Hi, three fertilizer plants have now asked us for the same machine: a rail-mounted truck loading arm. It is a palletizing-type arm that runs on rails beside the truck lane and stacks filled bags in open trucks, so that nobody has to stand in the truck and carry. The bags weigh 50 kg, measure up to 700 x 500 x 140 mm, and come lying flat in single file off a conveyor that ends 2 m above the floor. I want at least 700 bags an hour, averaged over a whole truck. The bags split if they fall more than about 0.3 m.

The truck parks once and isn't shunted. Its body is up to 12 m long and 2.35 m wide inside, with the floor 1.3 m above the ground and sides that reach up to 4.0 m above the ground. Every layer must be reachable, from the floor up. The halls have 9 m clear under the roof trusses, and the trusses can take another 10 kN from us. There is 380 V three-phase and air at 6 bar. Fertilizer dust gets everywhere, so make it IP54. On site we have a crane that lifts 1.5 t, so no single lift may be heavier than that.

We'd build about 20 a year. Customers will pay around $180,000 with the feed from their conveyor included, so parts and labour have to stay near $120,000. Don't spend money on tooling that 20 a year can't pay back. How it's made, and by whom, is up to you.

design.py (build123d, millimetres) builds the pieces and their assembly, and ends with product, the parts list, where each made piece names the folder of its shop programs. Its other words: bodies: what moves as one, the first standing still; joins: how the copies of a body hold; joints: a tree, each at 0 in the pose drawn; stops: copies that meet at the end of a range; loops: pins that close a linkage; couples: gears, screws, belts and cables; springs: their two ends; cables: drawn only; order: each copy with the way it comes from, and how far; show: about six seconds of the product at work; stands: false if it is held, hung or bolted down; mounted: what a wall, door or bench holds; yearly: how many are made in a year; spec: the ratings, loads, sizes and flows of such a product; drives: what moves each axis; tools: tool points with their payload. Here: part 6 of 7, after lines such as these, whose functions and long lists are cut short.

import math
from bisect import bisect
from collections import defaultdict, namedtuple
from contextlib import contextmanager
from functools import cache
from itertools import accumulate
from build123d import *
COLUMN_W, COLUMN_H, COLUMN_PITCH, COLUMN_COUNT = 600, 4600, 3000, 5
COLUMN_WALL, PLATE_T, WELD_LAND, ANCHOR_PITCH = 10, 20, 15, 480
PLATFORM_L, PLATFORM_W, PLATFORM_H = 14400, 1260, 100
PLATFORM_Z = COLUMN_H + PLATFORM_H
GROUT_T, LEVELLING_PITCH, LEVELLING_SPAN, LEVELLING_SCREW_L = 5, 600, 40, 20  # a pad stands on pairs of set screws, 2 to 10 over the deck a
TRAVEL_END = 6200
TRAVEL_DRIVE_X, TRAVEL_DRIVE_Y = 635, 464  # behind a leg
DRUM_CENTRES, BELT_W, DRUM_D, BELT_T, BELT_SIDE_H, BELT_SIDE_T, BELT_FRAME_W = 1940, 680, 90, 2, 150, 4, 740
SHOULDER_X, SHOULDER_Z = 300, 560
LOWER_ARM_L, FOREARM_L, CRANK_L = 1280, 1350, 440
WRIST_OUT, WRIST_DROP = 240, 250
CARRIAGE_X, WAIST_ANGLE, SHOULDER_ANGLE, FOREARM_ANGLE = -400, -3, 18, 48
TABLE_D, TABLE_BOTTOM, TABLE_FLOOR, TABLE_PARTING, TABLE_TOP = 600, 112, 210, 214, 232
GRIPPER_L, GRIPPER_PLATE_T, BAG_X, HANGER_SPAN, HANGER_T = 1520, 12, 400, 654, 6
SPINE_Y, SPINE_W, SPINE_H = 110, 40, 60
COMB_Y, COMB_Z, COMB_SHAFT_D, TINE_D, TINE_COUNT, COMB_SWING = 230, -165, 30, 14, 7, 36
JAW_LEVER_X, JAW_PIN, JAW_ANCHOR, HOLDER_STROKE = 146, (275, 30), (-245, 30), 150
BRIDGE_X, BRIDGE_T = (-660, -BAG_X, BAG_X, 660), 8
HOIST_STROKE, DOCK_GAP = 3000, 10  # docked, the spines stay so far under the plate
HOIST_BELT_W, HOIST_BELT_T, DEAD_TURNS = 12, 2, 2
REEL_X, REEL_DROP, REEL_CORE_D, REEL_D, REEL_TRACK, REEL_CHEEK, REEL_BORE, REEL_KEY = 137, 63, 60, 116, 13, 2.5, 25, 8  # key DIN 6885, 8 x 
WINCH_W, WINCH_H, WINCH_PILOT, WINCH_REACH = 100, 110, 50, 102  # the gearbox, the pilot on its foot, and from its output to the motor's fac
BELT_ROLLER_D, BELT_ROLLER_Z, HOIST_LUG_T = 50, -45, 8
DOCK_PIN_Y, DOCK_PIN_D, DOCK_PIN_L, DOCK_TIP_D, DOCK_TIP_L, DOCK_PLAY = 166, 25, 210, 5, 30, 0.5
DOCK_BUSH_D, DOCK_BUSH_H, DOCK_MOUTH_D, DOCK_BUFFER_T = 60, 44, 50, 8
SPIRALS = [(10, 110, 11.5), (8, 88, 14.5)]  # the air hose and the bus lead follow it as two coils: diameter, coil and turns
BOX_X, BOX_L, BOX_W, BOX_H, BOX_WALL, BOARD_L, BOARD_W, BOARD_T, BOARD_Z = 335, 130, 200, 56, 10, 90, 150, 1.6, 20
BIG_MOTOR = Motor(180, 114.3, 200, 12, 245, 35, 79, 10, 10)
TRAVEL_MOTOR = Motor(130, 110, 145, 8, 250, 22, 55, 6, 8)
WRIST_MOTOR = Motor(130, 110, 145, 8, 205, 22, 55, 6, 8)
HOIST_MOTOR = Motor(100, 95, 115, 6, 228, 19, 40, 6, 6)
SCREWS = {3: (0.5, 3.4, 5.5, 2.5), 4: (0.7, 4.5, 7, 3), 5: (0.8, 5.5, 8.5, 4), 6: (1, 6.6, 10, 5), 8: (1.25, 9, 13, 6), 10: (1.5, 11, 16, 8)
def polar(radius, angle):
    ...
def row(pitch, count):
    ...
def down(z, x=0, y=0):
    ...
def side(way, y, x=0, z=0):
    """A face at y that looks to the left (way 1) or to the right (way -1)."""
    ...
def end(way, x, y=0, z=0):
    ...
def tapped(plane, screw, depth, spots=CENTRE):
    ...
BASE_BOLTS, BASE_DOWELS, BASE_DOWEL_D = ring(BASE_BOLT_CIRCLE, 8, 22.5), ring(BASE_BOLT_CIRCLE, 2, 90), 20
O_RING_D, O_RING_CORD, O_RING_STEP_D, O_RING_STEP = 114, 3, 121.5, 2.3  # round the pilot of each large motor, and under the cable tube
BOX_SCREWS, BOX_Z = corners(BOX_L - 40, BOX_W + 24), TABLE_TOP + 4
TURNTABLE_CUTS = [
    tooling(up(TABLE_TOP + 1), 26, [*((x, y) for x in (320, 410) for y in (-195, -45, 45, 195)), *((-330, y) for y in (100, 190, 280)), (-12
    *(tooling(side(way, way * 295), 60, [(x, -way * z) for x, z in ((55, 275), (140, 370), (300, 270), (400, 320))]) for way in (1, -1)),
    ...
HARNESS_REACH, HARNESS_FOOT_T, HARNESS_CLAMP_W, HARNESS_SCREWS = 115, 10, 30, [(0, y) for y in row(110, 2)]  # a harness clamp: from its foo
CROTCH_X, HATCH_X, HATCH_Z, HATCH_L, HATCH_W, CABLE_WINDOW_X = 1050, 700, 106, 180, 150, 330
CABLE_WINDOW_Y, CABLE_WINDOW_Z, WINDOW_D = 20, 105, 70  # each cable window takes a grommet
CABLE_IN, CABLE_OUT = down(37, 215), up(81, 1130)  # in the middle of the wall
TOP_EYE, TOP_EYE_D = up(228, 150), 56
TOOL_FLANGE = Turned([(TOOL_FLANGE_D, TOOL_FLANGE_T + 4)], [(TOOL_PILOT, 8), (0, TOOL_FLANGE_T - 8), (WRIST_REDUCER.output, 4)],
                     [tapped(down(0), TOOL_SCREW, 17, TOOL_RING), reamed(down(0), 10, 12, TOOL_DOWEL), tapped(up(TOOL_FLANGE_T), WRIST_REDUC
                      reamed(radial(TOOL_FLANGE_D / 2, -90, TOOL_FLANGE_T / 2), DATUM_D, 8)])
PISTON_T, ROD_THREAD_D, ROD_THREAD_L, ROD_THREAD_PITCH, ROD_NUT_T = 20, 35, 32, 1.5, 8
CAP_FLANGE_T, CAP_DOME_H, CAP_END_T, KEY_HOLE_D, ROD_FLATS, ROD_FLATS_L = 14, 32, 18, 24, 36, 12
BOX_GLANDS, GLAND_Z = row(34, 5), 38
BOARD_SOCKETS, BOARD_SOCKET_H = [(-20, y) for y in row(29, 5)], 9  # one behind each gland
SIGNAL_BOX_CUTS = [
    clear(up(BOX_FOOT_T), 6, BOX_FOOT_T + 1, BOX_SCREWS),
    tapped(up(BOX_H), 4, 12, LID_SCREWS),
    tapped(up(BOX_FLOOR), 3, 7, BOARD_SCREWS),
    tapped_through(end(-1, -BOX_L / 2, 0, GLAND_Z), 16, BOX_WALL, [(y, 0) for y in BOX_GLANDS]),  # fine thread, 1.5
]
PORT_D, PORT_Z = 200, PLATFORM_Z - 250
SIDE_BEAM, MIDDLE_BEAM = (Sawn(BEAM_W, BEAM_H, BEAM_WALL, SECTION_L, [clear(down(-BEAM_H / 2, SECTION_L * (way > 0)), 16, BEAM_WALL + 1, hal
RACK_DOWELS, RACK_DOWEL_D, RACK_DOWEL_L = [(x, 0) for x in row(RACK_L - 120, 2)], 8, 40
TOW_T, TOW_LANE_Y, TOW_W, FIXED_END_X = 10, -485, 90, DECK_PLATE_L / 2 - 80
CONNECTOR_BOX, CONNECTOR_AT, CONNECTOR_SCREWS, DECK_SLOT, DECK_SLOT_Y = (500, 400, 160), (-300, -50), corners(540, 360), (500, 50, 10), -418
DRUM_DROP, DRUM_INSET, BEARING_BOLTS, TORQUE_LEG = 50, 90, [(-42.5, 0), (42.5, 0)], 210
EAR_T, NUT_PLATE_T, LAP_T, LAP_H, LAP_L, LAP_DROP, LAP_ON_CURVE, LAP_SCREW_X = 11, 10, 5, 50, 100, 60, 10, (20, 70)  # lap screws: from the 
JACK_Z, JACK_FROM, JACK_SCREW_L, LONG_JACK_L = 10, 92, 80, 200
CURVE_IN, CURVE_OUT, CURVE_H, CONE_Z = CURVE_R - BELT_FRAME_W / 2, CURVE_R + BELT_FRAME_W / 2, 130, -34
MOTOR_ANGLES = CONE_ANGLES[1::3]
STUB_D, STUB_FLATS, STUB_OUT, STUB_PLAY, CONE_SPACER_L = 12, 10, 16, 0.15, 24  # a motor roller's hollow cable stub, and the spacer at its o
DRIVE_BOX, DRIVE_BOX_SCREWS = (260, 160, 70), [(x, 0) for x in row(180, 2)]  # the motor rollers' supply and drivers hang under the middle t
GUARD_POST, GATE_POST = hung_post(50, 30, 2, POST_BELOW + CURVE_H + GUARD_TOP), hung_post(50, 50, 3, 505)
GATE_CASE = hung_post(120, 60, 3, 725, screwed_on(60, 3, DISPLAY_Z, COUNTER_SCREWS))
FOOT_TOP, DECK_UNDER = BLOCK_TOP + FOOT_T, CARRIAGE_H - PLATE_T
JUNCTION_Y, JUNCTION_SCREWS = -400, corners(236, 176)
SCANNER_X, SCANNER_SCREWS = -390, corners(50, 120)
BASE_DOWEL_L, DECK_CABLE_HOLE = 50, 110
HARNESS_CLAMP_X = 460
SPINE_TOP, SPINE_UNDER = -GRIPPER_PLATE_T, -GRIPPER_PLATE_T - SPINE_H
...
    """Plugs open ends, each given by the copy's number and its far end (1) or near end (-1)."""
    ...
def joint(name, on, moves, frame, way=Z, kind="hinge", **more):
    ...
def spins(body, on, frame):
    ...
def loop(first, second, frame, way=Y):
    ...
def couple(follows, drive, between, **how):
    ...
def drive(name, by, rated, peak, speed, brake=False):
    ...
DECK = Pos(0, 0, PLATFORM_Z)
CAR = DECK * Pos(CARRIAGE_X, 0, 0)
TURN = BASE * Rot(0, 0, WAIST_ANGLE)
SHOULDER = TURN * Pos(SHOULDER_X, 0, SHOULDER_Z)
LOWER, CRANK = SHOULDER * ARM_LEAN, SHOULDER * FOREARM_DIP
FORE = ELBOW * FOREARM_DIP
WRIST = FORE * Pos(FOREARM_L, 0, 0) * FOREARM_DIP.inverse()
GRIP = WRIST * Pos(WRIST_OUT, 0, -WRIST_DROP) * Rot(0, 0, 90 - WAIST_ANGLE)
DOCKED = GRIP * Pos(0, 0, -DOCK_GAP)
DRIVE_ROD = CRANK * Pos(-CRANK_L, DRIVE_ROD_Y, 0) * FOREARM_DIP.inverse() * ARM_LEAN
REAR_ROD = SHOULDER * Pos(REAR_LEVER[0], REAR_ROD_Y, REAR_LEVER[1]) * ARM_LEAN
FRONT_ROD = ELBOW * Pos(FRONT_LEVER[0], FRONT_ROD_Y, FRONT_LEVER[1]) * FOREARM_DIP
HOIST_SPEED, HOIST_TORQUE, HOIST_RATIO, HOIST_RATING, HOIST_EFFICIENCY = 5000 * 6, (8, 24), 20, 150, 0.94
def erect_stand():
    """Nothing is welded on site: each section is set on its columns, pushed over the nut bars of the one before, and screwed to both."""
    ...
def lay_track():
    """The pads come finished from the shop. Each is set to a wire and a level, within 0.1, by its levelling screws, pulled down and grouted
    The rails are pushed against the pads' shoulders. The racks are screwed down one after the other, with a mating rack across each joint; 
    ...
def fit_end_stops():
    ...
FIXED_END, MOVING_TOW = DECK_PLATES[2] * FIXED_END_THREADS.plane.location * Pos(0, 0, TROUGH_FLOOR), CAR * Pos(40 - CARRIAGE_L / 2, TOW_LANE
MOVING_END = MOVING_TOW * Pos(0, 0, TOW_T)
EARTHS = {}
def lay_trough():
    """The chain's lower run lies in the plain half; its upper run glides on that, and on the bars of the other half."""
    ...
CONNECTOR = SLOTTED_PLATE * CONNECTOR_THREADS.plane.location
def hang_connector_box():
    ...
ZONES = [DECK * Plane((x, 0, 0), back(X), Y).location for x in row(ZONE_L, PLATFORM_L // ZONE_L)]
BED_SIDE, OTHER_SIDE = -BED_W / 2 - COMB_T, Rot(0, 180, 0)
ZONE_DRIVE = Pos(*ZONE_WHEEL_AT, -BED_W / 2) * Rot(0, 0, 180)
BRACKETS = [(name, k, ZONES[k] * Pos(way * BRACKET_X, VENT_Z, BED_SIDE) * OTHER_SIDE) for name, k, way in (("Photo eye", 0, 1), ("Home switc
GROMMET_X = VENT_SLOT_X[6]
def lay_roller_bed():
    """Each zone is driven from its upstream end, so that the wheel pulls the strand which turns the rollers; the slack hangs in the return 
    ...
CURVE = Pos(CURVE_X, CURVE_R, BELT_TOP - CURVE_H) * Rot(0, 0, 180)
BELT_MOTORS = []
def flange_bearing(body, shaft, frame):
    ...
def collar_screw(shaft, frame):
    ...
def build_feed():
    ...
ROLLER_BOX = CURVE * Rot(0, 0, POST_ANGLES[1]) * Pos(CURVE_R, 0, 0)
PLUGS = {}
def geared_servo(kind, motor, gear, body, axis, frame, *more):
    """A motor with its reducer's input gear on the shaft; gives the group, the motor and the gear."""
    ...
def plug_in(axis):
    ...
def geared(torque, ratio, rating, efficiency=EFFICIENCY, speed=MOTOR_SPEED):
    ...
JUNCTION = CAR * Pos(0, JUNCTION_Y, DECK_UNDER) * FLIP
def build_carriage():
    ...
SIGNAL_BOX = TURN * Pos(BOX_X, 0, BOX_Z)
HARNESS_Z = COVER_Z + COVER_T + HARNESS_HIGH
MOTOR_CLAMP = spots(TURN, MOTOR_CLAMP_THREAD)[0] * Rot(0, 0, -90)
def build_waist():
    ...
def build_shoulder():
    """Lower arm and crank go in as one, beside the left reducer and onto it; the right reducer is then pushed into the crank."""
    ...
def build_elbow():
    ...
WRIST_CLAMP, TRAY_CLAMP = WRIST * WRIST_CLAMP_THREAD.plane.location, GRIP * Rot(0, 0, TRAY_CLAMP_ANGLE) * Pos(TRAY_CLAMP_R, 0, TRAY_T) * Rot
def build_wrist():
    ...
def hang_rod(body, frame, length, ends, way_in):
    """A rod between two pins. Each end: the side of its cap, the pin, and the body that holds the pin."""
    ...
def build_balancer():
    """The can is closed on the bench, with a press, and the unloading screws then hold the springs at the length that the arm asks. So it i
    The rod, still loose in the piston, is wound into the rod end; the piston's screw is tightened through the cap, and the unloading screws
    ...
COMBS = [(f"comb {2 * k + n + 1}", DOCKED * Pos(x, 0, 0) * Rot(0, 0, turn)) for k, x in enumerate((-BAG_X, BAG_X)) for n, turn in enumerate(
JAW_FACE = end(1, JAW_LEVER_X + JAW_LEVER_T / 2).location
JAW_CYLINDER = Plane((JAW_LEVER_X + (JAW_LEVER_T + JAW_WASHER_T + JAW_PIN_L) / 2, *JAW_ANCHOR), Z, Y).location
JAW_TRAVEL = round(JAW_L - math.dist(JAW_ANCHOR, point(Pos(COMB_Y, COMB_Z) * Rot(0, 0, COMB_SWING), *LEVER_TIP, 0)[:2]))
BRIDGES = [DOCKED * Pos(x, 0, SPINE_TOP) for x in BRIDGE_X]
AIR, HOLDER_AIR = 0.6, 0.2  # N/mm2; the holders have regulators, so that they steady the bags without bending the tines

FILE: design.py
def build_comb(body, bag):
    axis = bag * Pos(0, COMB_Y, COMB_Z)
    bearings = [axis * end(way, way * (HANGER_SPAN + HANGER_T) / 2).location for way in (1, -1)]
    with aside(body) as comb:
        shaft = fit("Comb shaft", body, axis * Pos(-COMB_SHAFT_L / 2, 0, 0))
        join("weld", fit("Jaw lever", body, axis * JAW_FACE * Pos(0, 0, -JAW_LEVER_T), travel=300), shaft)
        tines = join("weld", fit("Tine", body, *(axis * Pos(x, 0, 0) for x in TINE_X), way=(0, *polar(1, -TINE_SLANT))), shaft)
        join("weld", fit("Tine bar", body, axis * Pos(-TINE_BAR.length / 2, TINE_OUT + (TINE_D + TINE_BAR.width) / 2, TINE_BAR_Z), way=Y), tines)
        for bearing in bearings:
            flange_bearing("gripper", body, bearing)
            collar_screw(body, bearing)
        for way in (1, -1):
            join("press", fit("Comb plug", body, axis * end(way, way * COMB_SHAFT_L / 2).location, travel=20), shaft)
    joint(body, "gripper", body, axis, X)
    return comb, bearings


WINCH = GRIP * Pos(REEL_X, 0, REEL_Z)
WINCH_MOTOR, REELS = WINCH * WINCH_FACE.location, [WINCH * side(1, y).location for y in REEL_Y]
HOOD_CLAMP, CRADLE_CLAMP = WINCH_MOTOR * HOOD_THREAD.plane.location * Rot(0, 0, -90), DOCKED * Pos(*CRADLE_CLAMP_AT, CRADLE_Z + CRADLE.thickness) * Rot(0, 0, 180)
YOKES = [DOCKED * Rot(0, 0, turn) * end(1, FALL_X + BELT_SOCKET[2] / 2).location for turn in (0, 180)]
DOCK_BUSHES = [GRIP * Rot(0, 0, turn) * Pos(0, DOCK_PIN_Y, -GRIPPER_PLATE_T - DOCK_BUFFER_T - DOCK_BUSH_H) for turn in (0, 180)]


def build_winch():
    """Motor, gearbox and reels, with the belts wound on; gives the group and the motor."""
    motor, by, pinion = geared_servo("Hoist", HOIST_MOTOR, "Hoist input", "head", "hoist", WINCH_MOTOR, "drive")
    PLUGS["hoist"] = "head", *(WINCH_MOTOR * at.location for at, _ in reversed(HOOD_SOCKETS))
    with aside("winch") as winch:
        output = place("Hoist output", "reels", WINCH)
        put(place("Hoist gearbox", "head", WINCH) + output)
        put(motor, WINCH_MOTOR, Z, WINCH_REACH)
        screws("head", WINCH, WINCH_MOTOR_THREADS, flange_t(HOIST_MOTOR))
        plug_in("hoist")
        fit("Spiral clamp", "head", HOOD_CLAMP)
        screws("head", WINCH_MOTOR, HOOD_THREAD, CLAMP_H)
        for reel_at in REELS:
            put(place("Hoist reel", "reels", reel_at), WINCH, Y if reel_at is REELS[0] else back(Y))
            fit("Set screw", "reels", *spots(reel_at, REEL_SET_THREAD, 8 - (REEL_CORE_D - REEL_BORE) / 2))
            for thread, angle, z in zip(BELT_END_THREADS, BELT_END_ANGLES, TRACKS):
                fit("Sunk screw M4x10", "reels", *spots(reel_at, thread, BELT_TAB_T))
                STEPS[-1].append({"put": place("Hoist belt", "reels", reel_at * Pos(0, 0, z) * Rot(0, 0, angle)), "in_place": "wound"})
    joint("reels", "head", "reels", WINCH, Y)
    couple("hoist rotor", "reels", pinion + output, ratio=HOIST_RATIO, unit=True)
    return winch, by


def build_hoist():
    """The belts draw the gripper's bushes against the buffers with 4 kN, and it stays docked so whenever the carriage, the waist or the flange moves. It is let down only over the truck."""
    winch, by = build_winch()
    plate_at = GRIP * Pos(0, 0, -GRIPPER_PLATE_T)
    rollers = [GRIP * side(-1, y + BELT_ROLLER_W, BELT_ROLLER_X, BELT_ROLLER_Z).location for y in REEL_Y]
    with aside("head") as head:
        top = fit("Gripper plate", "head", plate_at)
        join("weld", fit("Centring ring", "head", GRIP * Pos(0, 0, -8)), top)
        pins = join("weld", fit("Dock pin", "head", *(GRIP * down(-DOCK_PIN_SINK, *at).location for at in DOCK_PINS)), top)
        join("weld", fit("Roller lug", "head", *(at * Pos(0, 0, -1 - HOIST_LUG_T) for at in rollers), way=back(Y)), top)
        join("press", fit("Tool dowel", "head", *spots(plate_at, GRIPPER_PLATE_CUTS[1], -10)), top)
        for pin, at in zip(pins, DOCK_PINS):
            join("press", fit("Dock buffer", "head", plate_at * down(0, *at).location, travel=DOCK_PIN_L), [pin])
        for k, at in enumerate(rollers, 1):
            put(place("Belt roller stud", "head", at) + place("Belt roller", f"belt roller {k}", at), at, Z, 20)
            screws("head", at, ROLLER_STUD_THREAD, HOIST_LUG_T)
            spins(f"belt roller {k}", "head", at)
        fit("Cable tray", "head", GRIP)
        screws("head", plate_at, TRAY_THREADS, TRAY_T)
        join("press", fit("Tray grommet", "head", plate_at * Pos(*TRAY_PORT, -0.5)), top)
        fit("Cable clamp", "head", TRAY_CLAMP)
        screws("head", plate_at, TRAY_CLAMP_THREAD, TRAY_T + CLAMP_H)
    put(head, GRIP, back(Z))
    screws("head", GRIP, TOOL_FLANGE.cuts[0], GRIPPER_PLATE_T)
    put(winch, GRIP, back(Z), DOCK_PIN_L)
    screws("head", plate_at, WINCH_THREADS, WINCH_H)
    # The gripper slides off its two pins, and from there on the four belts keep it level and in line with the flange.
    joint("hoist", "head", "gripper", DOCK_BUSHES[0] * Pos(0, 0, DOCK_BUSH_H / 2), back(Z), "slide", range=[0, HOIST_STROKE], comes_out=True)
    STOPS.append({"joint": "hoist", "at": 0, "between": ["Dock bush-1", "Dock buffer-1"]})
    per_degree = math.radians(COIL_R + PAID_OUT_R) / 2  # at the coils' mean radius
    COUPLES.append({"follows": "reels", "drive": "hoist", "ratio": 1 / per_degree, "cable": True})
    *torques, speed = geared(HOIST_TORQUE, HOIST_RATIO, HOIST_RATING, HOIST_EFFICIENCY, HOIST_SPEED)
    drive("hoist", by, *(1000 * torque / COIL_R for torque in torques), speed * per_degree, True)


def build_gripper():
    combs = [build_comb(body, bag) for body, bag in COMBS]
    with aside("gripper") as gripper:
        cradle = fit("Spiral cradle", "gripper", DOCKED * Pos(0, 0, CRADLE_Z))
        hangers = [bag * end(1, (HANGER_SPAN - HANGER_T) / 2).location for _, bag in COMBS]
        inner = join("weld", fit("Inner hanger", "gripper", *hangers[::3], way=back(Z)), cradle)
        spines = join("weld", fit("Spine", "gripper", *(DOCKED * Pos(-GRIPPER_L / 2, y, SPINE_TOP - SPINE_H / 2) for y in (-SPINE_Y, SPINE_Y))), inner)
        join("weld", put(place("Hanger", "gripper", *hangers[1:3]), GRIP, back(Z)), spines)
        join("weld", put(place("Belt yoke", "gripper", *YOKES), GRIP, back(Z)), spines)
        for bush_at, spine in zip(DOCK_BUSHES, reversed(spines)):
            join("weld", fit("Dock lug", "gripper", bush_at * Pos(0, 0, -HOIST_LUG_T), way=Y), [spine])
        for k, (body, bag) in enumerate(COMBS):
            join("weld", fit("Jaw anchor", "gripper", bag * JAW_FACE * Pos(0, 0, -JAW_LEVER_T), way=back(X)), [spines[k % 2]])
        for spine, frame in zip(spines, AT["Spine"]):
            join("weld", fit("Spine sleeve", "gripper", *(at * Rot(0, 90, 0) for at in spots(frame, SPINE.cuts[0])), way=back(X), travel=70), [spine])
        close_tubes("Spine", "gripper", SPINE, (1, -1), (1, 1), (2, -1), (2, 1))
        for bush_at in DOCK_BUSHES:
            fit("Dock bush", "gripper", bush_at)
            fit("Screw M6x25", "gripper", *spots(bush_at, DOCK_BUSH_THREADS, HOIST_LUG_T), travel=30)
        for socket_at in (yoke * Pos(*at) * FLIP for yoke in YOKES for at in BELT_SOCKETS):
            fit("Belt socket", "gripper", socket_at, travel=20)
            screws("gripper", socket_at, BELT_SOCKET_THREADS, HANGER_T)
        fit("Spiral clamp", "gripper", CRADLE_CLAMP)
        bolts("gripper", [CRADLE_CLAMP * Pos(0, 0, CLAMP_H)], CLAMP_H + CRADLE.thickness, 6)
        for k, (bridge, unit) in enumerate(zip(BRIDGES, ("Valve island", None, None, "Sensor box"))):
            fit("Bridge", "gripper", bridge)
            bolts("gripper", [bridge * Pos(x, y, BRIDGE_T) for x, y in BRIDGE_BOLTS], BRIDGE_T + SPINE_H)
            if unit:
                fit(unit, "gripper", bridge * Pos(0, 0, BRIDGE_T))
                screws("gripper", bridge * Pos(0, 0, BRIDGE_T), UNIT_THREADS, BRIDGE_T)
                continue
            holder = f"holder {k}"
            by = put(place("Holder cylinder", "gripper", bridge) + place("Holder slide", holder, bridge), GRIP, back(Z), 100)
            screws("gripper", bridge, HOLDER_THREADS, BRIDGE_T)
            fit("Press plate", holder, bridge * Pos(0, 0, HOLDER_PLATE_Z - PRESS_PLATE.thickness), way=back(Z))
            screws(holder, bridge, HOLDER_PLATE_THREADS, PRESS_PLATE.thickness)
            joint(holder, "gripper", holder, bridge * Pos(0, 0, -HOLDER_L / 2), back(Z), "slide", range=[0, HOLDER_STROKE])
            drive(holder, by, *[HOLDER_AIR * math.pi * 20**2] * 2, 300)
        for k, ((body, bag), (comb, bearings)) in enumerate(zip(COMBS, combs), 1):
            put(comb, GRIP, back(Z), 400)
            for bearing in bearings:
                bolts("gripper", [bearing * FLIP * Pos(x, y, HANGER_T) for x, y in BEARING_BOLTS], HANGER_T + EAR_T, 10)
            barrel_at = bag * JAW_CYLINDER
            pins = [(holder, bag * JAW_FACE * Pos(*at, 0)) for holder, at in (("gripper", JAW_ANCHOR), (body, JAW_PIN))]
            for holder, pin in pins:
                fit("Washer M16", holder, pin, travel=10)
            by = put(place("Jaw cylinder", f"jaw barrel {k}", barrel_at) + place("Jaw rod", f"jaw rod {k}", barrel_at), GRIP, Z)
            for holder, pin in pins:
                fit("Jaw pin", holder, pin, travel=50)
                fit("Thin nut M12", holder, pin * FLIP * Pos(0, 0, JAW_LEVER_T), travel=10)
            joint(f"jaw barrel {k}", "gripper", f"jaw barrel {k}", barrel_at, Y)
            joint(f"jaw {k}", f"jaw barrel {k}", f"jaw rod {k}", barrel_at * Pos(0, 0, JAW_BARREL_END), back(Z), "slide", range=[0, JAW_TRAVEL])
            loop(f"jaw rod {k}", body, barrel_at * Pos(0, 0, JAW_L))
            drive(f"jaw {k}", by, AIR * math.pi * (25**2 - 10**2), AIR * math.pi * 25**2, 300)
    put(gripper, GRIP, back(Z), 400)


erect_stand()
lay_track()
hang_connector_box()
lay_roller_bed()
lay_trough()
build_feed()
build_carriage()
fit_end_stops()
build_waist()
build_shoulder()
build_elbow()
build_wrist()
hang_rod("rear rod", REAR_ROD, LOWER_ARM_L, ((1, "Rod pin", "turntable"), (1, "Rod pin", "link")), Y)
hang_rod("front rod", FRONT_ROD, FOREARM_L, ((-1, "Rod pin", "link"), (1, "Wrist pin", "wrist")), Z)
hang_rod("drive rod", DRIVE_ROD, LOWER_ARM_L, ((1, "Crank pin", "crank"), (-1, "Tail pin", "forearm")), Z)
build_balancer()
build_hoist()
build_gripper()

# ================================================================ Cables and air lines

CABLES = []
POWER, SIGNAL, PLAIN, HOSE, EARTH = "#d9741f rubber", "#2f7d4a rubber", "black rubber", "#2f5fd0 plastic", "#9fc12a plastic"


def on(body, frame, *points):
    return [(body, Vector(point(frame, *at))) for at in points]


def lay(d, finish, stations):
    """A cable along straight runs with round bends. Where it crosses to another body it hangs free between the two ends."""
    through = []
    for k, (body, at) in enumerate(stations):
        before, after = ([(other - at) * way for owner, other in stations[k + way:k + way + 1] if owner == body] for way in (-1, 1))
        runs = [run.normalized() for run in before + after]
        if len(runs) == 2:
            cut = min(6 * d * math.tan(math.radians(runs[0].get_angle(runs[1])) / 2), 0.49 * before[0].length, 0.49 * after[0].length)
            marks = [(at - runs[0] * cut, runs[0]), (at + runs[1] * cut, runs[1])]
        else:
            marks = [(at, runs[0])]
        through += [[body, [round(v, 1) for v in mark], [round(v, 4) for v in run]] for mark, run in marks]
    CABLES.append({"d": d, "finish": finish, "through": through})


def into_plug(axis, which, straight):
    body, *plugs = PLUGS[axis]
    return on(body, plugs[which], (0, 0, 50 + straight), (0, 0, 50))


def out_of(body, box, gland, *lengths):
    """Points on the axis of a box's gland, from its tip outward."""
    return on(body, box * gland.location, *((0, 0, GLAND_L + length) for length in (0, *lengths)))


SLOT_LANES = DECK_SLOT_Y + 12, DECK_SLOT_Y - 12


def up_the_slot(tier, column, z):
    """From a gland of the connector box through the deck, to that height. Each row of glands has its own lane."""
    start = out_of("stand", CONNECTOR, CONNECTOR_GLANDS[tier][column])
    x, _, low = start[0][1]
    return start + on("stand", WORLD, (x, SLOT_LANES[tier], low), (x, SLOT_LANES[tier], PLATFORM_Z + z))


# In the energy chain, each with its place across and above the chain's middle: five motors' cables, the signal cable, the air hose and the hybrid cable.
# The earth lead and two thin signal cables are drawn with the signal cable as one
CHAIN_LINES = [(15, POWER, -16.5, -13), (15, POWER, 0, -13), (15, POWER, 16.5, -13), (12, POWER, -18.5, 1), (11, POWER, -6, 1), (10, SIGNAL, 6, 0), (10, HOSE, 18, 0), (HYBRID_D, POWER, 12, 9)]


def lay_energy_chain():
    """It lies doubled in its trough. The cables come from the connector box through the trough's window, and go up to the junction box."""
    loop_x = MOVING_END.position.X - (TRAVEL_END + CARRIAGE_X) / 2 - 200
    low, high = (bracket.position.Z - PLATFORM_Z + ENERGY_CHAIN_H / 2 for bracket in (FIXED_END, MOVING_END))

    def in_the_chain(y, z):
        return on("stand", DECK, (FIXED_END.position.X - 140, y, low + z)) + on("carriage", DECK, (loop_x + 300, y, low + z), (loop_x + z, y, low + z), (loop_x + z, y, high - z))

    ends = [on(body, bracket, (-20, 0, ENERGY_CHAIN_H / 2)) for body, bracket in (("stand", FIXED_END), ("carriage", MOVING_END))]
    lay(ENERGY_CHAIN_R / 3, "black plastic", ends[0] + in_the_chain(TOW_LANE_Y, 0) + ends[1])  # the chain, 60 x 50 and 7.5 m long, is drawn round
    for k, ((d, finish, across, z), gland) in enumerate(zip(CHAIN_LINES, CHAIN_GLANDS)):
        y, lane, level, rise, window = TOW_LANE_Y + across, SLOT_LANES[1], 20 + 16 * k, CARRIAGE_X - 400 + 2 * z, TROUGH_WINDOW[1] - 80 - 2 * across
        last = out_of("carriage", JUNCTION, gland, 130)[::-1]
        tier, column = (1, k) if k < len(CHAIN_LINES) - 1 else (0, -1)
        lay(d, finish, up_the_slot(tier, column, level) + on("stand", DECK, (600, lane, level), (window + 45, lane, low + z), (window - 65, y, low + z)) + in_the_chain(y, z)
            + on("carriage", DECK, (rise, y, high - z), (rise, y, last[0][1].Z - PLATFORM_Z)) + last)
    lay(EARTH_D, EARTH, out_of("stand", CONNECTOR, CONNECTOR_GLANDS[1][-1], 85) + on("stand", EARTHS["stand"], (130, 0, 106), (70, 0, 0), (0, 0, 0)))
    lay(EARTH_D, EARTH, out_of("carriage", JUNCTION, CHAIN_GLANDS[-1], 190) + on("carriage", EARTHS["carriage"], (66, 0, 400), (66, 0, 0), (0, 0, 0)))


def lay_conduits():
    """The cabinet's cables and the air line come out of the floor, up the middle column and through its port."""
    for y, gland in zip(row(CONDUIT_D + 4, 3), CONDUIT_GLANDS):
        lay(CONDUIT_D, "#55555a plastic", on("stand", WORLD, (-30, y, PLATE_T), (-30, y, PORT_Z), (COLUMN_W / 2 + 15, y, PORT_Z)) + on("stand", CONNECTOR * gland.location, *((0, 0, CONDUIT_GLAND_L + out) for out in (95, 0))))


def lay_stand_cables():
    """The conveyors' cables run between the comb plates and the trough, eight upstream and four downstream."""
    slot_x = CONNECTOR.position.X
    lanes = {-1: iter((0, k, 10 + 11 * k, SLOT_LANES[0] - 12 * (k % 2), 6 + 11 * (k // 2)) for k in range(8)),
             1: iter((tier, column, z, SLOT_LANES[tier], z) for tier, column, z in ((0, 9, 10), (1, 8, 10), (0, 8, 21), (1, 7, 21)))}

    def run_to(x):
        way = math.copysign(1, x - slot_x)
        tier, column, level, y, z = next(lanes[way])
        settle = on("stand", DECK, (0, SLOT_LANES[tier], level), (-200, y, level), (-400, y, z)) if way < 0 else []
        return up_the_slot(tier, column, level) + settle + on("stand", DECK, (x, y, z))

    past_the_bed, rim = -PLATFORM_L / 2 - 140, lambda z: on("stand", CURVE, *((*polar(CURVE_OUT + 90, angle), z) for angle in range(90, -1, -15)))
    for way_there, motor in zip(([], rim(-45)), BELT_MOTORS):
        lay(10, PLAIN, run_to(past_the_bed) + way_there + on("stand", motor, (-140, -110, 152), (-140, -8, 152)))
    lay(6, PLAIN, run_to(past_the_bed) + rim(-56) + on("stand", BELT_MOTORS[1], (-200, -130, 120), (-420, -50, 25)) + on("stand", AT["Stop button"][0], (BUTTON_BOX[0] / 2, 10, 25)))
    under_the_curve = lambda radius, angle, z=-25: on("stand", CURVE, (*polar(radius, angle), z))
    lay(10, PLAIN, run_to(past_the_bed) + under_the_curve(CURVE_OUT + 60, 90, -35) + on("stand", ROLLER_BOX, (0, 250, -35), (0, DRIVE_BOX[1] / 2, -35)))
    head, display, gland = AT["Counter head"][0], AT["Counter display"][0], lambda z: [(-DISPLAY_BOX[0] / 2 - out, 55, z) for out in (40, 0)]
    lay(5, PLAIN, on("stand", head, COUNTER_EYE, (*COUNTER_EYE[:2], 160), (110, -60, 160), (110, -20, 4), (300, -20, 4)) + on("stand", display, *gland(45)))
    lay(6, PLAIN, run_to(past_the_bed) + under_the_curve(CURVE_OUT + 80, 90, -15) + under_the_curve(CURVE_OUT + 80, 87, -15) + under_the_curve(CURVE_OUT + 80, 87, 440) + on("stand", display, (-95, 75, -30), *gland(20)))
    for y, angle in zip(row(25, len(MOTOR_ANGLES)), MOTOR_ANGLES):
        stub = under_the_curve(CURVE_OUT + 65, angle, CURVE_H + CONE_Z) + under_the_curve(CURVE_OUT + STUB_OUT, angle, CURVE_H + CONE_Z)
        lay(5, PLAIN, on("stand", ROLLER_BOX, (DRIVE_BOX[0] / 2, y, -25), (DRIVE_BOX[0] / 2 + 60, y, -25)) + under_the_curve(CURVE_OUT - 60, angle) + under_the_curve(CURVE_OUT + 65, angle) + stub)
    for zone, grommet in zip(ZONES, AT["Slot grommet"]):
        x = grommet.position.X
        across = on("stand", grommet, (0, 0, -45), (0, 0, 95)) + on("stand", zone, (GROMMET_X + 170, 6, -150), (GROMMET_X + 700, 6, 235))
        lay(10, PLAIN, run_to(x - math.copysign(120, x - slot_x)) + on("stand", DECK, (x, -434, 26)) + across + on("stand", zone * OTHER_SIDE * ZONE_DRIVE, (-330, 18, 155), (-175, 18, 155)))
    for _, _, bracket in BRACKETS:
        way = math.copysign(1, slot_x - bracket.position.X)
        lay(5, PLAIN, run_to(bracket.position.X + way * 160) + on("stand", bracket, (way * 110, 0, 6), (way * 58, 0, 6)))


HARNESS_TOP, HARNESS_SAG = HARNESS_Z + HARNESS_CLAMP_W / 2, 100


def up_the_waist(k, arch):
    """The k-th line, from the junction box through the clamp under the deck, and up the hollow waist to that height over the turntable's clamp.
    Between the clamps the harness hangs free for 1 m: it twists 180 degrees a metre at the end of the range, and its bow gives the 4 by which the outer lines then shorten."""
    x, y, _ = WAIST_LINES[k]
    across, along, level = y, -x, DECK_UNDER - HARNESS_REACH + y
    start = out_of("carriage", JUNCTION, WAIST_GLANDS[k], HARNESS_CLAMP_X + 5 - GLAND_SPREAD * x)
    bow = on("carriage", CAR, (HARNESS_CLAMP_X + 138 + along, along, level), (HARNESS_CLAMP_X - 45, along, level), (240, along, level - HARNESS_SAG), (across, along, level - HARNESS_SAG), (across, along, DECK_UNDER))
    return start + bow + on("turntable", TURN, (x, y, HARNESS_TOP - HARNESS_CLAMP_W - 15), (x, y, HARNESS_TOP + arch))

def along_the_arm(k):
    """Through the lower arm and the forearm, the k-th of four lines. It has a bow for the shoulder, and a loop under the hatch for the elbow."""
    y = ARM_LINES[k][0]
    first, second, into, out = CABLE_WINDOW_Y + y, CABLE_WINDOW_Y + y - 56, CABLE_IN.origin.X, CABLE_OUT.origin.X
    return (on("turntable", TURN, (-150, first, 680))
            + on("lower arm", LOWER, (CABLE_WINDOW_X, first, 250), (CABLE_WINDOW_X, first, -20), (HATCH_X - 100, first, -62), (HATCH_X + 70, first, -62), (HATCH_X + 70, first, 62), (HATCH_X - 70, second, 62),
                 (HATCH_X - 70, second, -62), (HATCH_X + 140, second, -62), (CROTCH_X - 110, y, 0), (CROTCH_X + 10, y, 0))
            + on("forearm", FORE, (into, y, 5), (into, y, 125), (700, y, 70), (out, y, 10), (out, y, 125)))


def round_the_flange(y, z):
    """From the clamp on the wrist to the one in the tray: a loop that lies doubled in the tray, and rolls along its wall as the flange turns."""
    axis, inner, outer, middle = WRIST * Pos(WRIST_OUT, 0, -WRIST_DROP), 112, TRAY_R - 8, CLAMP_H / 2
    return (on("wrist", WRIST_CLAMP, (220, y, middle), (-50, y, middle)) + on("wrist", axis, *((*polar(inner, angle), z) for angle in range(-15, 46, 30)))
            + on("head", axis, (*polar(inner, 77), z), (*polar(inner, 119), z), *((*polar(outer, angle), z) for angle in range(110, -11, -24)))
            + on("head", TRAY_CLAMP, (45, y, middle), (-57 + y / 4, y, middle)))


def down_the_spiral(k):
    """From the clamp on the hoist, through a self-retracting coil of 4 m that stands closed in the cradle, and under the yoke to the valve island."""
    (_, coil, turns), y, middle = SPIRALS[k], SPIRAL_CLAMP_LINES[k][0], CLAMP_H / 2
    top, bottom, count = REEL_Z - HOOD_X - 8, CRADLE_Z + CRADLE.thickness + middle - DOCK_GAP, round(4 * turns)
    winding = [(*polar(coil / math.sqrt(2), 90 * n - 45), top + (bottom - top) * n / (count - 1)) for n in range(1, count)]
    across = CRADLE_CLAMP_AT[1] - y
    return (on("head", HOOD_CLAMP, (-10, y, middle)) + on("gripper", GRIP, (coil / 2, -8, top), *winding) + on("gripper", CRADLE_CLAMP, (-20, y, middle), (55, y, middle))
            + on("gripper", DOCKED, (-115, across, -205), (-300, -y, -205), (-300, -y, 130), (BRIDGE_X[0], -y, 130), (BRIDGE_X[0], -y, 54)))


def lay_hoist_belts():
    """The four falls, each from its coil to its socket on a yoke."""

    def round_a_wheel(body, x, y, z, radius, way, *angles):
        spokes = [(polar(radius, angle), polar(way, angle + 90)) for angle in angles]
        return [[body, point(GRIP, x + dx, y, z + dz), heading(GRIP, (ax, 0, az))] for (dx, dz), (ax, az) in spokes]

    def belt(y, leaves, on_the_way, x):
        coil = REEL_X, y, REEL_Z, COIL_R, -1
        socket = ["gripper", point(DOCKED, x, y, BELT_SOCKETS[0][1]), heading(GRIP, back(Z))]
        CABLES.append({"d": HOIST_BELT_T, "finish": "black plastic", "through": round_a_wheel("reels", *coil, leaves + 20) + round_a_wheel("head", *coil, leaves) + on_the_way + [socket]})

    for first, second in ([y + z for z in TRACKS] for y in REEL_Y):
        belt(first, -90 - BELT_SLOPE, round_a_wheel("head", BELT_ROLLER_X, first, BELT_ROLLER_Z, ROLLER_WRAP_R, 1, 90 - BELT_SLOPE, 125, 180), -FALL_X)
        belt(second, 0, [], FALL_X)


def lay_arm_cables():
    for which, (d, finish) in enumerate(((12, POWER), (8, SIGNAL))):
        start = out_of("carriage", JUNCTION, CARRIAGE_GLANDS[2 - which], TRAVEL_DRIVE_Y - JUNCTION_Y - JUNCTION_W / 2 - GLAND_L)
        lay(d, finish, start + on("carriage", CAR, (TRAVEL_DRIVE_X - 275 + 60 * which, TRAVEL_DRIVE_Y, start[0][1].Z - PLATFORM_Z)) + into_plug("travel", which, 110 - 50 * which))
    start = out_of("carriage", JUNCTION, CARRIAGE_GLANDS[0], 50)
    lay(6, PLAIN, start + on("carriage", CAR, (SCANNER_X, -250, DECK_UNDER - 90), (SCANNER_X, -160, DECK_UNDER - 40), (SCANNER_X, -50, DECK_UNDER - 40)))
    table = lambda *points: on("turntable", TURN, *points)
    clamped = lambda which: on("turntable", MOTOR_CLAMP, *((x, MOTOR_CLAMP_LINES[which][0], MOTOR_CLAMP_H - CLAMP_H / 2) for x in (25 * which - 70, 226 - 40 * which)))
    glands = [on("turntable", SIGNAL_BOX, (*socket, BOARD_Z + BOARD_T + BOARD_SOCKET_H)) + on("turntable", at, (0, 0, -22), (0, 0, 60)) for socket, at in zip(BOARD_SOCKETS, spots(SIGNAL_BOX, SIGNAL_BOX_CUTS[3]))]
    arch, low = HARNESS_TOP + 50, TABLE_TOP + MOTOR_CLAMP_H - CLAMP_H / 2  # the forearm's cables lie low, 50 under the counterweight at its lowest
    lay(EARTH_D, EARTH, up_the_waist(7, 75) + table((15, 106, HARNESS_TOP + 75)) + on("turntable", EARTHS["turntable"], (65, 0, 0), (0, 0, 0)))
    lay(10, SIGNAL, up_the_waist(0, 44) + table((150, 0, HARNESS_TOP + 44), (150, 0, BOX_Z + GLAND_Z)) + glands[2][1::-1])
    lay(15, POWER, up_the_waist(4, 50) + table((-200, -20, arch), (-535, -20, 380)) + into_plug("waist", 0, 100))
    lay(15, POWER, up_the_waist(1, 50) + table((32, 125, arch), (32, 125, 345), (32, 488, 345)) + into_plug("shoulder", 0, 100))
    lay(15, POWER, up_the_waist(6, 50) + table((30, -125, arch), (30, -125, low)) + clamped(0) + into_plug("forearm", 0, 143))
    under_the_tray = (on("head", GRIP, (-140, -55, -68), (-180, -54, -107)) + into_plug("hoist", 0, 60),
                      on("head", GRIP, (-114, -49, -132)) + down_the_spiral(0))
    lay(SPIRALS[1][0], PLAIN, into_plug("hoist", 1, 60)[::-1] + on("head", GRIP, (-160, -45, -180), (-90, -45, -158)) + down_the_spiral(1))
    for k, (line, finish) in enumerate(((5, POWER), (None, SIGNAL), (3, POWER), (2, HOSE))):
        y, d = ARM_LINES[k]
        bow = on("wrist", WRIST, (40, y - 60, 390), (150, y - 190, 390))  # slack for the wrist's pivot
        start = glands[3] + table((145, 34, 330), (135, 34, 450), (-10, 13, 530)) if line is None else up_the_waist(line, 80)
        if k < 2:
            finish_at = bow + on("wrist", WRIST, (WRIST_OUT, -185 + 35 * k, 170)) + into_plug("flange", k, 70 - 15 * k)
        else:
            finish_at = bow + round_the_flange(CLAMP_LINES[k - 2][0], 41 - 11 * k) + under_the_tray[k - 2]
        lay(d, finish, start + along_the_arm(k) + finish_at)
    lay(8, SIGNAL, glands[1] + table((140, -95, 285), (-40, -85, 285), (-190, -40, 300), (-460, -40, 490)) + into_plug("waist", 1, 60))
    lay(8, SIGNAL, glands[4] + table((150, 150, 290), (-190, 205, 290), (-190, 306, 290), (60, 306, 290), (60, 500, 290)) + into_plug("shoulder", 1, 60))
    lay(8, SIGNAL, glands[0] + table((150, -160, low)) + clamped(1) + table((-60, -470, low - 20), (100, -560, low - 20)) + into_plug("forearm", 1, 60))


def lay_gripper_lines():
    """Two tubes to each cylinder, a lead from its reed switches, and the bus from the valves to the sensor box; they run between the spines, and pass the hoist under them."""
    lanes = {way: iter([(way * y, z) for y in (68, 76, 84) for z in (-30, -37, -44, -51)]) for way in (1, -1)}

    def leave(x_end, y, z):
        out = x_end + math.copysign(100 - z, x_end)
        return on("gripper", DOCKED, (x_end + math.copysign(45 - 10 * (x_end > 0), x_end), y, 52 + z), (out, y, 52 + z), (out, y, z))

    def past_the_hoist(x_end, y, z):
        aside_y, low = y + math.copysign(34, y), z - 72
        half = [(440, y, z), (284, y, low), (212, aside_y, low)]
        return on("gripper", DOCKED, *((math.copysign(x, x_end), *at) for x, *at in half), *((-math.copysign(x, x_end), *at) for x, *at in reversed(half)))

    def run(x_end, way, side_x):
        y, z = next(lanes[way])
        detour = past_the_hoist(x_end, y, z) if x_end * side_x < 0 else []
        return leave(x_end, y, z) + (detour[:-1] if detour and abs(side_x) < BAG_X else detour + on("gripper", DOCKED, (side_x, y, z))), y

    for k, (body, bag) in enumerate(COMBS, 1):
        barrel_at = bag * JAW_CYLINDER
        x = point(DOCKED.inverse() * barrel_at, 0, 0, 0)[0]
        beside = x + math.copysign(50, x) * (1 if abs(x) < BAG_X else -1)
        for source, d, finish, (out, along) in ((0, 6, HOSE, (44, JAW_PORTS[0])), (0, 6, HOSE, (44, JAW_PORTS[1])), (-1, 4, PLAIN, (27.5, 190))):
            start, y = run(BRIDGE_X[source], 1 if point(DOCKED.inverse() * barrel_at, 0, 0, along)[1] > 0 else -1, beside)
            lay(d, finish, start + on("gripper", DOCKED, (beside, y, 50)) + on(f"jaw barrel {k}", barrel_at, (out + 25, 0, along), (out, 0, along)))
    for x in (-BAG_X, BAG_X):
        for source, d, finish, way in ((0, 6, HOSE, 1), (0, 6, HOSE, -1), (-1, 4, PLAIN, math.copysign(1, x))):
            face = math.copysign(1, BRIDGE_X[source])
            start, y = run(BRIDGE_X[source], way, x + face * 110)
            lay(d, finish, start + on("gripper", DOCKED, (x + face * 65, way * 8 * d, -40), (x + face * 27, way * 8 * d, -40)))
    bus = next(lanes[1])
    lay(6, PLAIN, leave(BRIDGE_X[0], *bus) + past_the_hoist(BRIDGE_X[0], *bus) + leave(BRIDGE_X[-1], *bus)[::-1])


lay_conduits()
lay_energy_chain()
lay_stand_cables()
lay_arm_cables()
lay_gripper_lines()
lay_hoist_belts()

# ================================================================ Pieces: materials, finishes, and what is bought

ORANGE, BLUE, BLACK, BROWN, GREY, WHITE = "#d9603f paint", "#2436b2 paint", "#1e1e20 paint", "#2b1512 paint", "#8c8c90 paint", "#dcdcde paint"
FLAKE = "zinc steel"  # zinc flake, on steel that fertilizer dust reaches
IRON, MILD, C45, ALLOY, STAINLESS, ALUMINIUM = "ductile iron", "mild steel S235", "steel C45", "alloy steel 42CrMo4", "stainless steel 304", "aluminium 6061-T6"
MADE = [
    (MILD, BLUE, "Column plate, Column, Riser column, Column cap, Column hatch, Cross beam, Side beam, Middle beam, Seat bar, Fish plate, Nut bar, Deck plate, Slotted deck plate"),
    (MILD, GREY, "Comb plate, Bed end, Bed stop, Belt side, Belt bed, Incline bed, Tail bed, Nip guard, Roller guard, Curve tie, Guard post, Splice plate, Lap plate, Nut plate, Jack lug, Incline leg, Leg foot"),
    (MILD, WHITE, "Inner curve, Outer curve, Inner guard, Outer guard, Guard rod, Guard lead, Gate post, Gate case, Gate bar"),
    (ALUMINIUM, WHITE, "Bridge"),
    (MILD, BLACK, "Rail pad, Drive pad, Rack bed, End stop, Carriage deck, Deck pad, Drive plate, Deck rib, Carriage beam, Leg, Foot web, Gusset, Striker, Tow plate"),
    (MILD, BLACK, "Gripper plate, Centring ring, Spine, Spine sleeve, Hanger, Jaw anchor"),
    ("structural steel S355", BLACK, "Foot, Drive foot"),
    (IRON, ORANGE, "Base, Turntable, Lower arm, Crank, Forearm, Link, Wrist housing, Wrist lever, Balancer can"),
    (IRON, BROWN, "Drive rod"),
    (MILD, BROWN, "Rod eye, Rear rod, Front rod"),
    (MILD, ORANGE, "Gear cover, Harness bracket, Arm hatch"),
    (ALUMINIUM, ORANGE, "Motor adapter, Seal cover, Eye cap, Balancer cap, Signal box, Signal lid"),
    (ALLOY, "steel", "Ring gear, Idler, Pinion"),
    (ALLOY, "chrome", "Piston rod"),
    (ALLOY, FLAKE, "Elbow shaft, Wrist shaft, Rod pin, Tail pin, Crank pin, Wrist pin, Trunnion pin"),
    (ALLOY, "blackened steel", "Idler pin"),
    (C45, FLAKE, "Cable tube, Pinion washer, Elbow sleeve, Elbow cap, Wrist cap, Pin spacer, Pin washer, Piston, Tool flange"),
    (C45, "blackened steel", "Idler spacer, Bearing spacer, Hub stub"),
    ("aluminium 5052-H32", BLACK, "Cable tray"),
    ("rubber NBR", "black rubber", "Lid gasket"),
    ("spring steel", "blackened steel", "Balancer spring, Inner spring"),
    (STAINLESS, "stainless steel", "Comb shaft, Jaw lever, Tine, Tine bar, Press plate"),
    ("FR4", "green plastic", "Signal board"),
    (MILD, BLACK, "Inner hanger, Belt yoke, Dock lug, Roller lug, Spiral cradle"),
    (ALUMINIUM, "aluminium", "Hoist reel"),
    (STAINLESS, "stainless steel", "Dock pin"),
    ("acetal (POM)", "black plastic", "Dock bush"),
]


def female(*cuts, pitch=None):
    return [{"male": False, "d": cut.d, "pitch": pitch or SCREWS[cut.d][0], "from": point(at, 0, 0, 0), "to": point(at, 0, 0, -cut.depth)} for cut in cuts for at in spots(WORLD, cut)]


def male(d, pitch, plane, start, stop):
    return [{"male": True, "d": d, "pitch": pitch, "from": point(plane.location, 0, 0, start), "to": point(plane.location, 0, 0, stop)}]


def unit(name, finish, *parts, material="steel"):
    """The parts of one bought unit: piece, grams and threads."""
    return {piece: {"bought": name, "finish": finish, "material": material, "grams": grams, **({"threads": sum(threads, [])} if threads else {})} for piece, grams, *threads in parts}


def servo_unit(kind, motor, name, grams):
    sockets = male(SOCKET_D, 1, power_socket(motor), SOCKET_L, 2), male(SIGNAL_SOCKET_D, 1, signal_socket(motor), SOCKET_L, 2)
    return unit(f"AC servo motor {name}, 380 V, {motor.flange} flange, with 24 V brake, thermistor and absolute encoder", "#8a3428 paint",
                (f"{kind} stator", grams[0], sockets[0]), (f"{kind} rotor", grams[1], female(shaft_end_thread(motor))), (f"{kind} brake", grams[2]), (f"{kind} encoder", grams[3], sockets[1]))


def plug_unit(piece, name, d, grams):
    return unit(name, "zinc steel", (piece, grams, female(tapped(down(2), d, SOCKET_L - 2), pitch=1)))


BOUGHT = {
    **{name: {"bought": f"{'ISO10642' if name.startswith('Sunk') else 'ISO4762'} {name.split()[-1]}", "finish": FLAKE} for name in AT if "crew M" in name},
    "Jack screw": {"bought": f"ISO4017 M10x{JACK_SCREW_L}"},
    "Long jack screw": {"bought": f"ISO4017 M10x{LONG_JACK_L}"},
    "Nut M10": {"bought": "ISO4032 M10"},
    "Washer M8": {"bought": "ISO7089 M8"},
    "Washer M10": {"bought": "ISO7089 M10"},
    "Lock nut M6": {"bought": "ISO7040 M6"},
    "Lock nut M8": {"bought": "ISO7040 M8"},
    "Lock nut M10": {"bought": "ISO7040 M10"},
    "Thin nut M12": {"bought": "ISO4035 M12"},
    "Washer M16": {"bought": "ISO7089 M16"},
    "Cover dowel": {"bought": "ISO2338 8x24"},
    "Set screw": {"bought": "ISO4026 M6x8"},
    "Levelling screw": {"bought": f"ISO4026 M10x{LEVELLING_SCREW_L}"},
    "Base dowel": {"bought": f"ISO2338 {BASE_DOWEL_D}x{BASE_DOWEL_L}"},
    "Rack dowel": {"bought": f"ISO2338 {RACK_DOWEL_D}x{RACK_DOWEL_L}"},
    "Tool dowel": {"bought": "ISO2338 10x20"},
    "Idler bearing inner": {"bought": "BEARING 6205"},
    "Idler bearing outer": {"bought": "BEARING 6205"},
    "Motor o ring": {"bought": f"ORING {O_RING_D}x{O_RING_CORD}"},
    "Wrist o ring": {"bought": f"ORING {WRIST_MOTOR.pilot}x{O_RING_CORD}"},
    **servo_unit("Arm", BIG_MOTOR, "5.5 kW", (15500, 7000, 3300, 1200)),
    **servo_unit("Travel", TRAVEL_MOTOR, "3 kW", (8000, 3300, 1500, 600)),
    **servo_unit("Wrist", WRIST_MOTOR, "2 kW", (5800, 2400, 1300, 500)),
    **unit("AC servo motor 2.5 kW, 8 N m, 100 flange, with built-in drive for the 540 V link, 24 V brake 18 N m, thermistor and absolute encoder, IP65", BLACK, ("Hoist stator", 5400),
           ("Hoist rotor", 2100, female(shaft_end_thread(HOIST_MOTOR))), ("Hoist brake", 1100), ("Hoist encoder", 400),
           ("Hoist drive", 1000, female(HOOD_THREAD), *(male(d, 1, at, SOCKET_L, 2) for at, d in HOOD_SOCKETS))),
    **plug_unit("Power plug", "round keyed motor plug M23, 8 poles, 30 A, 60 A for 3 s", SOCKET_D, 110),
    **plug_unit("Signal plug", "round keyed encoder plug M17, 12 poles", SIGNAL_SOCKET_D, 50),
    **unit("hollow cycloidal reducer 41:1, 4,900 N m, with main bearings, lip seal and O-rings", "steel", ("Waist reducer case", 38000, female(WAIST_CASE_THREADS)),
           ("Waist reducer output", 37000, female(WAIST_OUTPUT_THREADS)), ("Waist reducer input", 5000, female(SLEEVE_THREADS))),
    **unit("cycloidal reducer 171:1, 4,900 N m, with main bearings, lip seal and O-rings", "blackened steel", ("Arm reducer case", 19000, female(ADAPTER_THREADS)), ("Arm reducer output", 37000), ("Arm input gear", 430)),
    **unit("cycloidal reducer 81:1, 780 N m, with main bearings, lip seal and O-rings", "blackened steel", ("Wrist reducer case", 6000), ("Wrist reducer output", 6700), ("Wrist input gear", 180)),
    **unit("planetary gearbox 10:1, size 115", "#1e1e20 paint", ("Travel gearbox", 8000, female(GEARBOX_FOOT_THREADS, GEARBOX_MOTOR_THREADS)), ("Travel output", 3000, female(OUTPUT_END_THREAD)), ("Travel input", 180)),
    **unit("right-angle planetary gearbox 20:1, 150 N m, with a keyed output shaft on each side", BLACK, ("Hoist gearbox", 6300, female(WINCH_MOTOR_THREADS)), ("Hoist output", 1500), ("Hoist input", 200)),
    **unit("flat lifting belt 12 x 2 x 4,100, PU on steel cords, 1.75 kN working and 6.8 kN breaking load, with a crimped end tab", "black plastic", ("Hoist belt", 280), material="TPU"),
    **unit("flanged belt roller 50 x 13 on two sealed ball bearings, with a tapped stud", "blackened steel", ("Belt roller stud", 60, female(ROLLER_STUD_THREAD)), ("Belt roller", 210)),
    **unit("wedge socket for a flat lifting belt 12 x 2", "blackened steel", ("Belt socket", 170, female(BELT_SOCKET_THREADS))),
    **unit("urethane buffer ring 24 x 60 x 8, 90 Shore A", "black rubber", ("Dock buffer", 22), material="rubber PU"),
    **unit("rack and pinion with hardened teeth, 10 mm pitch, 20 teeth, racks 1,200 long", "blackened steel", ("Rack", 7300), ("Travel pinion", 600)),
    **unit("profile rail, size 55, 2,040 long", "#3a3a3c paint", ("Rail", 30900)),
    **unit("epoxy chocking grout, poured 70 wide", "#1e1e20 plastic", ("Rail grout", 1300), material="resin"),
    **unit("epoxy chocking grout, poured 130 wide", "#1e1e20 plastic", ("Drive grout", 2400), material="resin"),
    **unit("ball guide block, size 55, with wipers", WHITE, ("Guide block", 5200, female(BLOCK_THREADS))),
    **unit("cellular urethane buffer 80 x 80, 700 J, M12", "black rubber", ("Buffer", 400, male(12, 1.75, Plane.XY, 0, -16)), material="rubber"),
    **unit("conveyor roller 60 x 760 with sprocket, bearings and spring-loaded hexagon axle", "#d8c0c2 paint", ("Roller", 2550), ("Roller axle", 880)),
    **unit("fixed conveyor roller 60 x 760, rubber-lagged, on a hexagon axle", "#d8c0c2 paint", ("Brake roller", 3200)),
    **unit("roller chain 08B-1 with connecting link", "zinc steel", ("Chain", 5000)),
    **unit("chain guide for 08B-1, PE-UHMW on a steel back, 3,100 long", "black plastic", ("Chain guide", 5500, female(GUIDE_THREADS))),
    **unit("idler sprocket 08B-1, 21 teeth, with ball bearing and stud", "zinc steel", ("Idler stud", 90, female(IDLER_STUD_THREAD)), ("Chain idler", 380)),
    **unit("worm geared motor 0.55 kW 380 V 60 rpm on its bracket, with thermal protector and keyed 38-tooth sprocket", GREY, ("Zone gearmotor", 14000, female(ZONE_DRIVE_THREADS)), ("Zone sprocket", 2300)),
    **unit("geared motor 1.5 kW 380 V 133 rpm with brake and thermal protector, shaft-mounted", "#3a3a3c paint", ("Belt gearmotor", 14000, female(TORQUE_LEG_THREAD)), ("Belt drive sleeve", 330)),
    **unit("parallel key DIN 6885 8 x 7 x 56", "steel", ("Drum key", 25)),
    **unit("conveyor belt 680 x 2 x 4,155, PVC on polyester fabric, laced", "#53ff99 plastic", ("Short belt", 6700), material="fabric"),
    **unit("conveyor belt 680 x 2 x 16,620, rough-top PVC on polyester fabric, laced", "#53ff99 plastic", ("Incline belt", 26500), material="fabric"),
    **unit("crowned, lagged drive drum 90 x 714", "zinc steel", ("Head drum", 11000)),
    **unit("crowned return drum 90 x 714", "zinc steel", ("Tail drum", 10000)),
    **unit("conveyor roller 50 x 740 with bearings", "zinc steel", ("Return roller", 1500), ("Return axle", 880, female(*CONE_THREADS))),
    **unit("tapered conveyor roller 50 to 86 x 740 with bearings", WHITE, ("Cone roller", 2400), ("Cone axle", 880, female(*CONE_THREADS))),
    **unit("tapered motor roller 24 V 50 W, 50 to 86 x 716, with a hollow flatted M12 cable stub", WHITE, ("Motor cone roller", 3400),
           ("Motor cone axle", 880, female(MOTOR_CONE_THREAD), male(STUB_D, 1.75, Plane.XY, BELT_FRAME_W + STUB_OUT, BELT_FRAME_W))),
    **unit("spacer sleeve 8.4 x 16 x 24", "zinc steel", ("Cone spacer", 27)),
    **unit("motor roller supply IP65, 380 V to 24 V 25 A, with five fused drivers", GREY, ("Roller drive box", 3200, female(DRIVE_BOX_THREADS))),
    **unit("photoelectric bag counter head 24 V on its swivel foot, IP67", "#3a3a3c paint", ("Counter head", 700, female(COUNTER_THREADS))),
    **unit("bag counter display 24 V 3 W, IP65", GREY, ("Counter display", 800, female(COUNTER_THREADS))),
    **unit("emergency stop button 24 V in its box, two channels, IP65", "#d8b21a plastic", ("Stop button", 250, female(BUTTON_THREADS))),
    **unit("two-bolt flange ball bearing, 30 bore, sealed", "#3a3a3c paint", ("Flange bearing", 380), ("Bearing insert", 180, female(COLLAR_THREAD))),
    **unit("tapered roller bearing 33012", "steel", ("Taper cone", 450), ("Taper cup", 260)),
    **unit("deep-groove ball bearing 6024, 120 x 180 x 28, sealed", "steel", ("Hub bearing inner", 950), ("Hub bearing outer", 1150)),
    **unit("double-row tapered roller bearing 40 x 74 x 40, sealed", "steel", ("Eye bearing inner", 330), ("Eye bearing outer", 420)),
    **unit("lip seal 70 x 85 x 8, NBR", "black rubber", ("Pivot seal", 25), material="rubber NBR"),
    **unit("lip seal 100 x 120 x 12, NBR", "black rubber", ("Tube seal", 70), material="rubber NBR"),
    **unit("graphite-plugged bronze bush 45 x 50 x 80", "brass", ("Guide bush", 260), material="phosphor bronze"),
    **unit("flanged graphite-plugged bronze bush 30 x 36 x 19", "brass", ("Trunnion bush", 60), material="phosphor bronze"),
    **unit("slotted lock nut KM 7, M35 x 1.5", "zinc steel", ("Rod nut", 60, female(tapped(down(0), ROD_THREAD_D, ROD_NUT_T), pitch=ROD_THREAD_PITCH))),
    **unit("grease nipple DIN 71412 M8", "zinc steel", ("Grease nipple", 5, male(8, 1.25, Plane.XY, 0, -7))),
    **unit("split cable grommet for a 70 hole, four ways, EPDM", "black rubber", ("Grommet", 110), material="rubber EPDM"),
    **unit("bell-mouth cable bush for an 80 hole, TPU", "black plastic", ("Cable bush", 95), material="TPU"),
    **unit("ribbed plug for round tube 30 x 4", "black plastic", ("Comb plug", 3), material="HDPE"),
    **unit("twin hose clamp for 11 and 10", "black plastic", ("Cable clamp", 12), material="PP"),
    **unit("twin hose clamp for 10 and 8", "black plastic", ("Spiral clamp", 12), material="PP"),
    **unit(f"edge grommet for a {TRAY_PORT_D} hole, EPDM", "black rubber", ("Tray grommet", 5), material="rubber EPDM"),
    **unit("twin cable clamp for 15 and 8, on a raised foot", "black plastic", ("Motor clamp", 35), material="PP"),
    **unit("split harness clamp on a foot, with a rubber insert for eight lines", "black plastic", ("Harness clamp", 260), ("Harness insert", 150), material="PA6-GF30"),
    **unit("bell-mouth cable bush for an 88 tube, TPU", "black plastic", ("Waist bush", 70), material="TPU"),
    **unit("bell-mouth cable bush for a 110 hole, TPU", "black plastic", ("Deck bush", 200), material="TPU"),
    **unit("bell-mouth cable bush for a 200 hole, TPU", "black plastic", ("Port bush", 160), material="TPU"),
    **unit(f"blind grommet for a {TOP_EYE_D} hole, EPDM", "black rubber", ("Eye plug", 60), material="rubber EPDM"),
    **unit("edge grommet for a slot 500 x 50, EPDM", "black rubber", ("Deck grommet", 90), material="rubber EPDM"),
    **unit(f"ribbed blanking plug for a {KEY_HOLE_D} hole", "black plastic", ("Cap plug", 3), material="HDPE"),
    **unit("oval grommet 90 x 30 for a 10 cable, EPDM", "black rubber", ("Slot grommet", 25), material="rubber EPDM"),
    **unit("crimped earth lug 16 mm2, M6", "zinc steel", ("Earth lug", 8), material="copper"),
    **unit("end bracket of the energy chain 60 x 50, with strain relief", "black plastic", ("Chain end", 90), material="PA6-GF30"),
    **unit("guide trough for the energy chain 60 x 50, 2,400 long", "#3a3a3c paint", ("Trough", 5100), material=ALUMINIUM),
    **unit("guide trough for the energy chain 60 x 50, with glide bars, 2,400 long", "#3a3a3c paint", ("Glide trough", 5400), material=ALUMINIUM),
    **unit("laser profile scanner 24 V 6 W, IP67", "#3a3a3c paint", ("Bag scanner", 600)),
    **unit("rod end, 40 bore, M35 x 1.5", "zinc steel", ("Rod end", 1400, female(tapped(down(0), ROD_THREAD_D, 36), pitch=ROD_THREAD_PITCH)), ("Rod end ball", 230)),
    **unit("air cylinder 50 x 125 with eyes and reed switches", "aluminium", ("Jaw cylinder", 1300), ("Jaw rod", 900)),
    **unit("shoulder screw ISO 7379 16 x 25, M12", FLAKE, ("Jaw pin", 90, male(12, 1.75, Plane.XY, 0, -JAW_PIN_THREAD))),
    **unit("guided air cylinder 40 x 150 with reed switches", "aluminium", ("Holder cylinder", 2700, female(HOLDER_THREADS)), ("Holder slide", 1500, female(HOLDER_PLATE_THREADS))),

    **unit("valve island, six 5/2 bistable valves 24 V 1 W, with inlet check valve, pressure switch, two regulators and silencers", "#3a3a3c plastic", ("Valve island", 1400, female(UNIT_THREADS))),
    **unit("sensor distribution box 24 V, eight M12 ports", "#3a3a3c plastic", ("Sensor box", 400, female(UNIT_THREADS))),
    **unit("junction box IP65 with cable glands, terminals and air manifold", BLACK, ("Carriage junction", 4000)),
    **unit("connector box IP65 500 x 400 x 160, 380 V 63 A, with hinged lid, twenty-one cable glands, three conduit glands, terminals, earth bar and air inlet", GREY, ("Connector box", 14000)),
    **unit("photo-eye 24 V on its bracket", GREY, ("Photo eye", 600, female(BRACKET_THREADS))),
    **unit("inductive switch M30 24 V on its bracket", GREY, ("Home switch", 700, female(BRACKET_THREADS))),
    **{f"{name} plug": {"bought": f"ribbed tube plug {tube.width} x {tube.height}", "finish": paint.replace("paint", "plastic"), "material": "HDPE"} for name, tube, paint in (
        ("Side beam", SIDE_BEAM, BLUE), ("Guard post", GUARD_POST, GREY), ("Gate post", GATE_POST, WHITE), ("Gate case", GATE_CASE, WHITE), ("Spine", SPINE, BLACK))},
    **unit("cable gland M16 x 1.5", "black plastic", ("Gland", 12, male(16, 1.5, Plane.XY, 0, -9)), material="PA6"),
    **unit("hexagon standoff M3 x 8, male and female", "brass", ("Standoff", 2, female(STANDOFF_THREAD), male(3, 0.5, Plane.XY, 0, -5)), material="brass"),
}

# ================================================================ One cycle: two bags off the rollers, and into the truck

# The curve's guards centre the bags, and the counter starts and stops the short belt, so that they come in pairs 800 apart. The scanner under the carriage finds where each pair lies.
# They are picked downstream of it, with the tines between the rollers. The combs open to 585, and pass a bag of 500 by 20 or more.
# The arm stays above the truck's walls. The hoist lets the gripper down between them, and the combs open just over the truck's floor or the stack.
PICK_R, PICK_Z, CARRY_Z, DROP_R, DROP_Z = 1900, 5445 + DOCK_GAP, 6000, 2100, 4550  # of the flange, from the waist's axis and the floor
TRUCK_FLOOR, RELEASE_H = 1300, 200
PAY_OUT = DROP_Z - DOCK_GAP + COMB_Z + TINE_TIP[1] - TRUCK_FLOOR - RELEASE_H


def flange_at(radius, height):
    """The shoulder's and the forearm's angles that bring the flange there."""
    out, rise = radius - SHOULDER_X - WRIST_OUT, height + WRIST_DROP - SHOULDER.position.Z
    span, slope = math.hypot(out, rise), math.degrees(math.atan2(rise, out))
    beside = lambda near, far: math.degrees(math.acos((span**2 + near**2 - far**2) / (2 * span * near)))
    return {"shoulder": round(90 - slope - beside(LOWER_ARM_L, FOREARM_L) - SHOULDER_ANGLE, 2), "forearm": round(beside(FOREARM_L, LOWER_ARM_L) - slope - FOREARM_ANGLE, 2)}


def facing(angle):
    """The gripper stays along the rails while the waist turns."""
    return {"waist": angle - WAIST_ANGLE, "flange": WAIST_ANGLE - angle}


def grip(shut):
    return {f"jaw {k}": 0 if shut else JAW_TRAVEL for k in range(1, 5)} | {f"holder {k}": 130 if shut else 0 for k in (1, 2)}
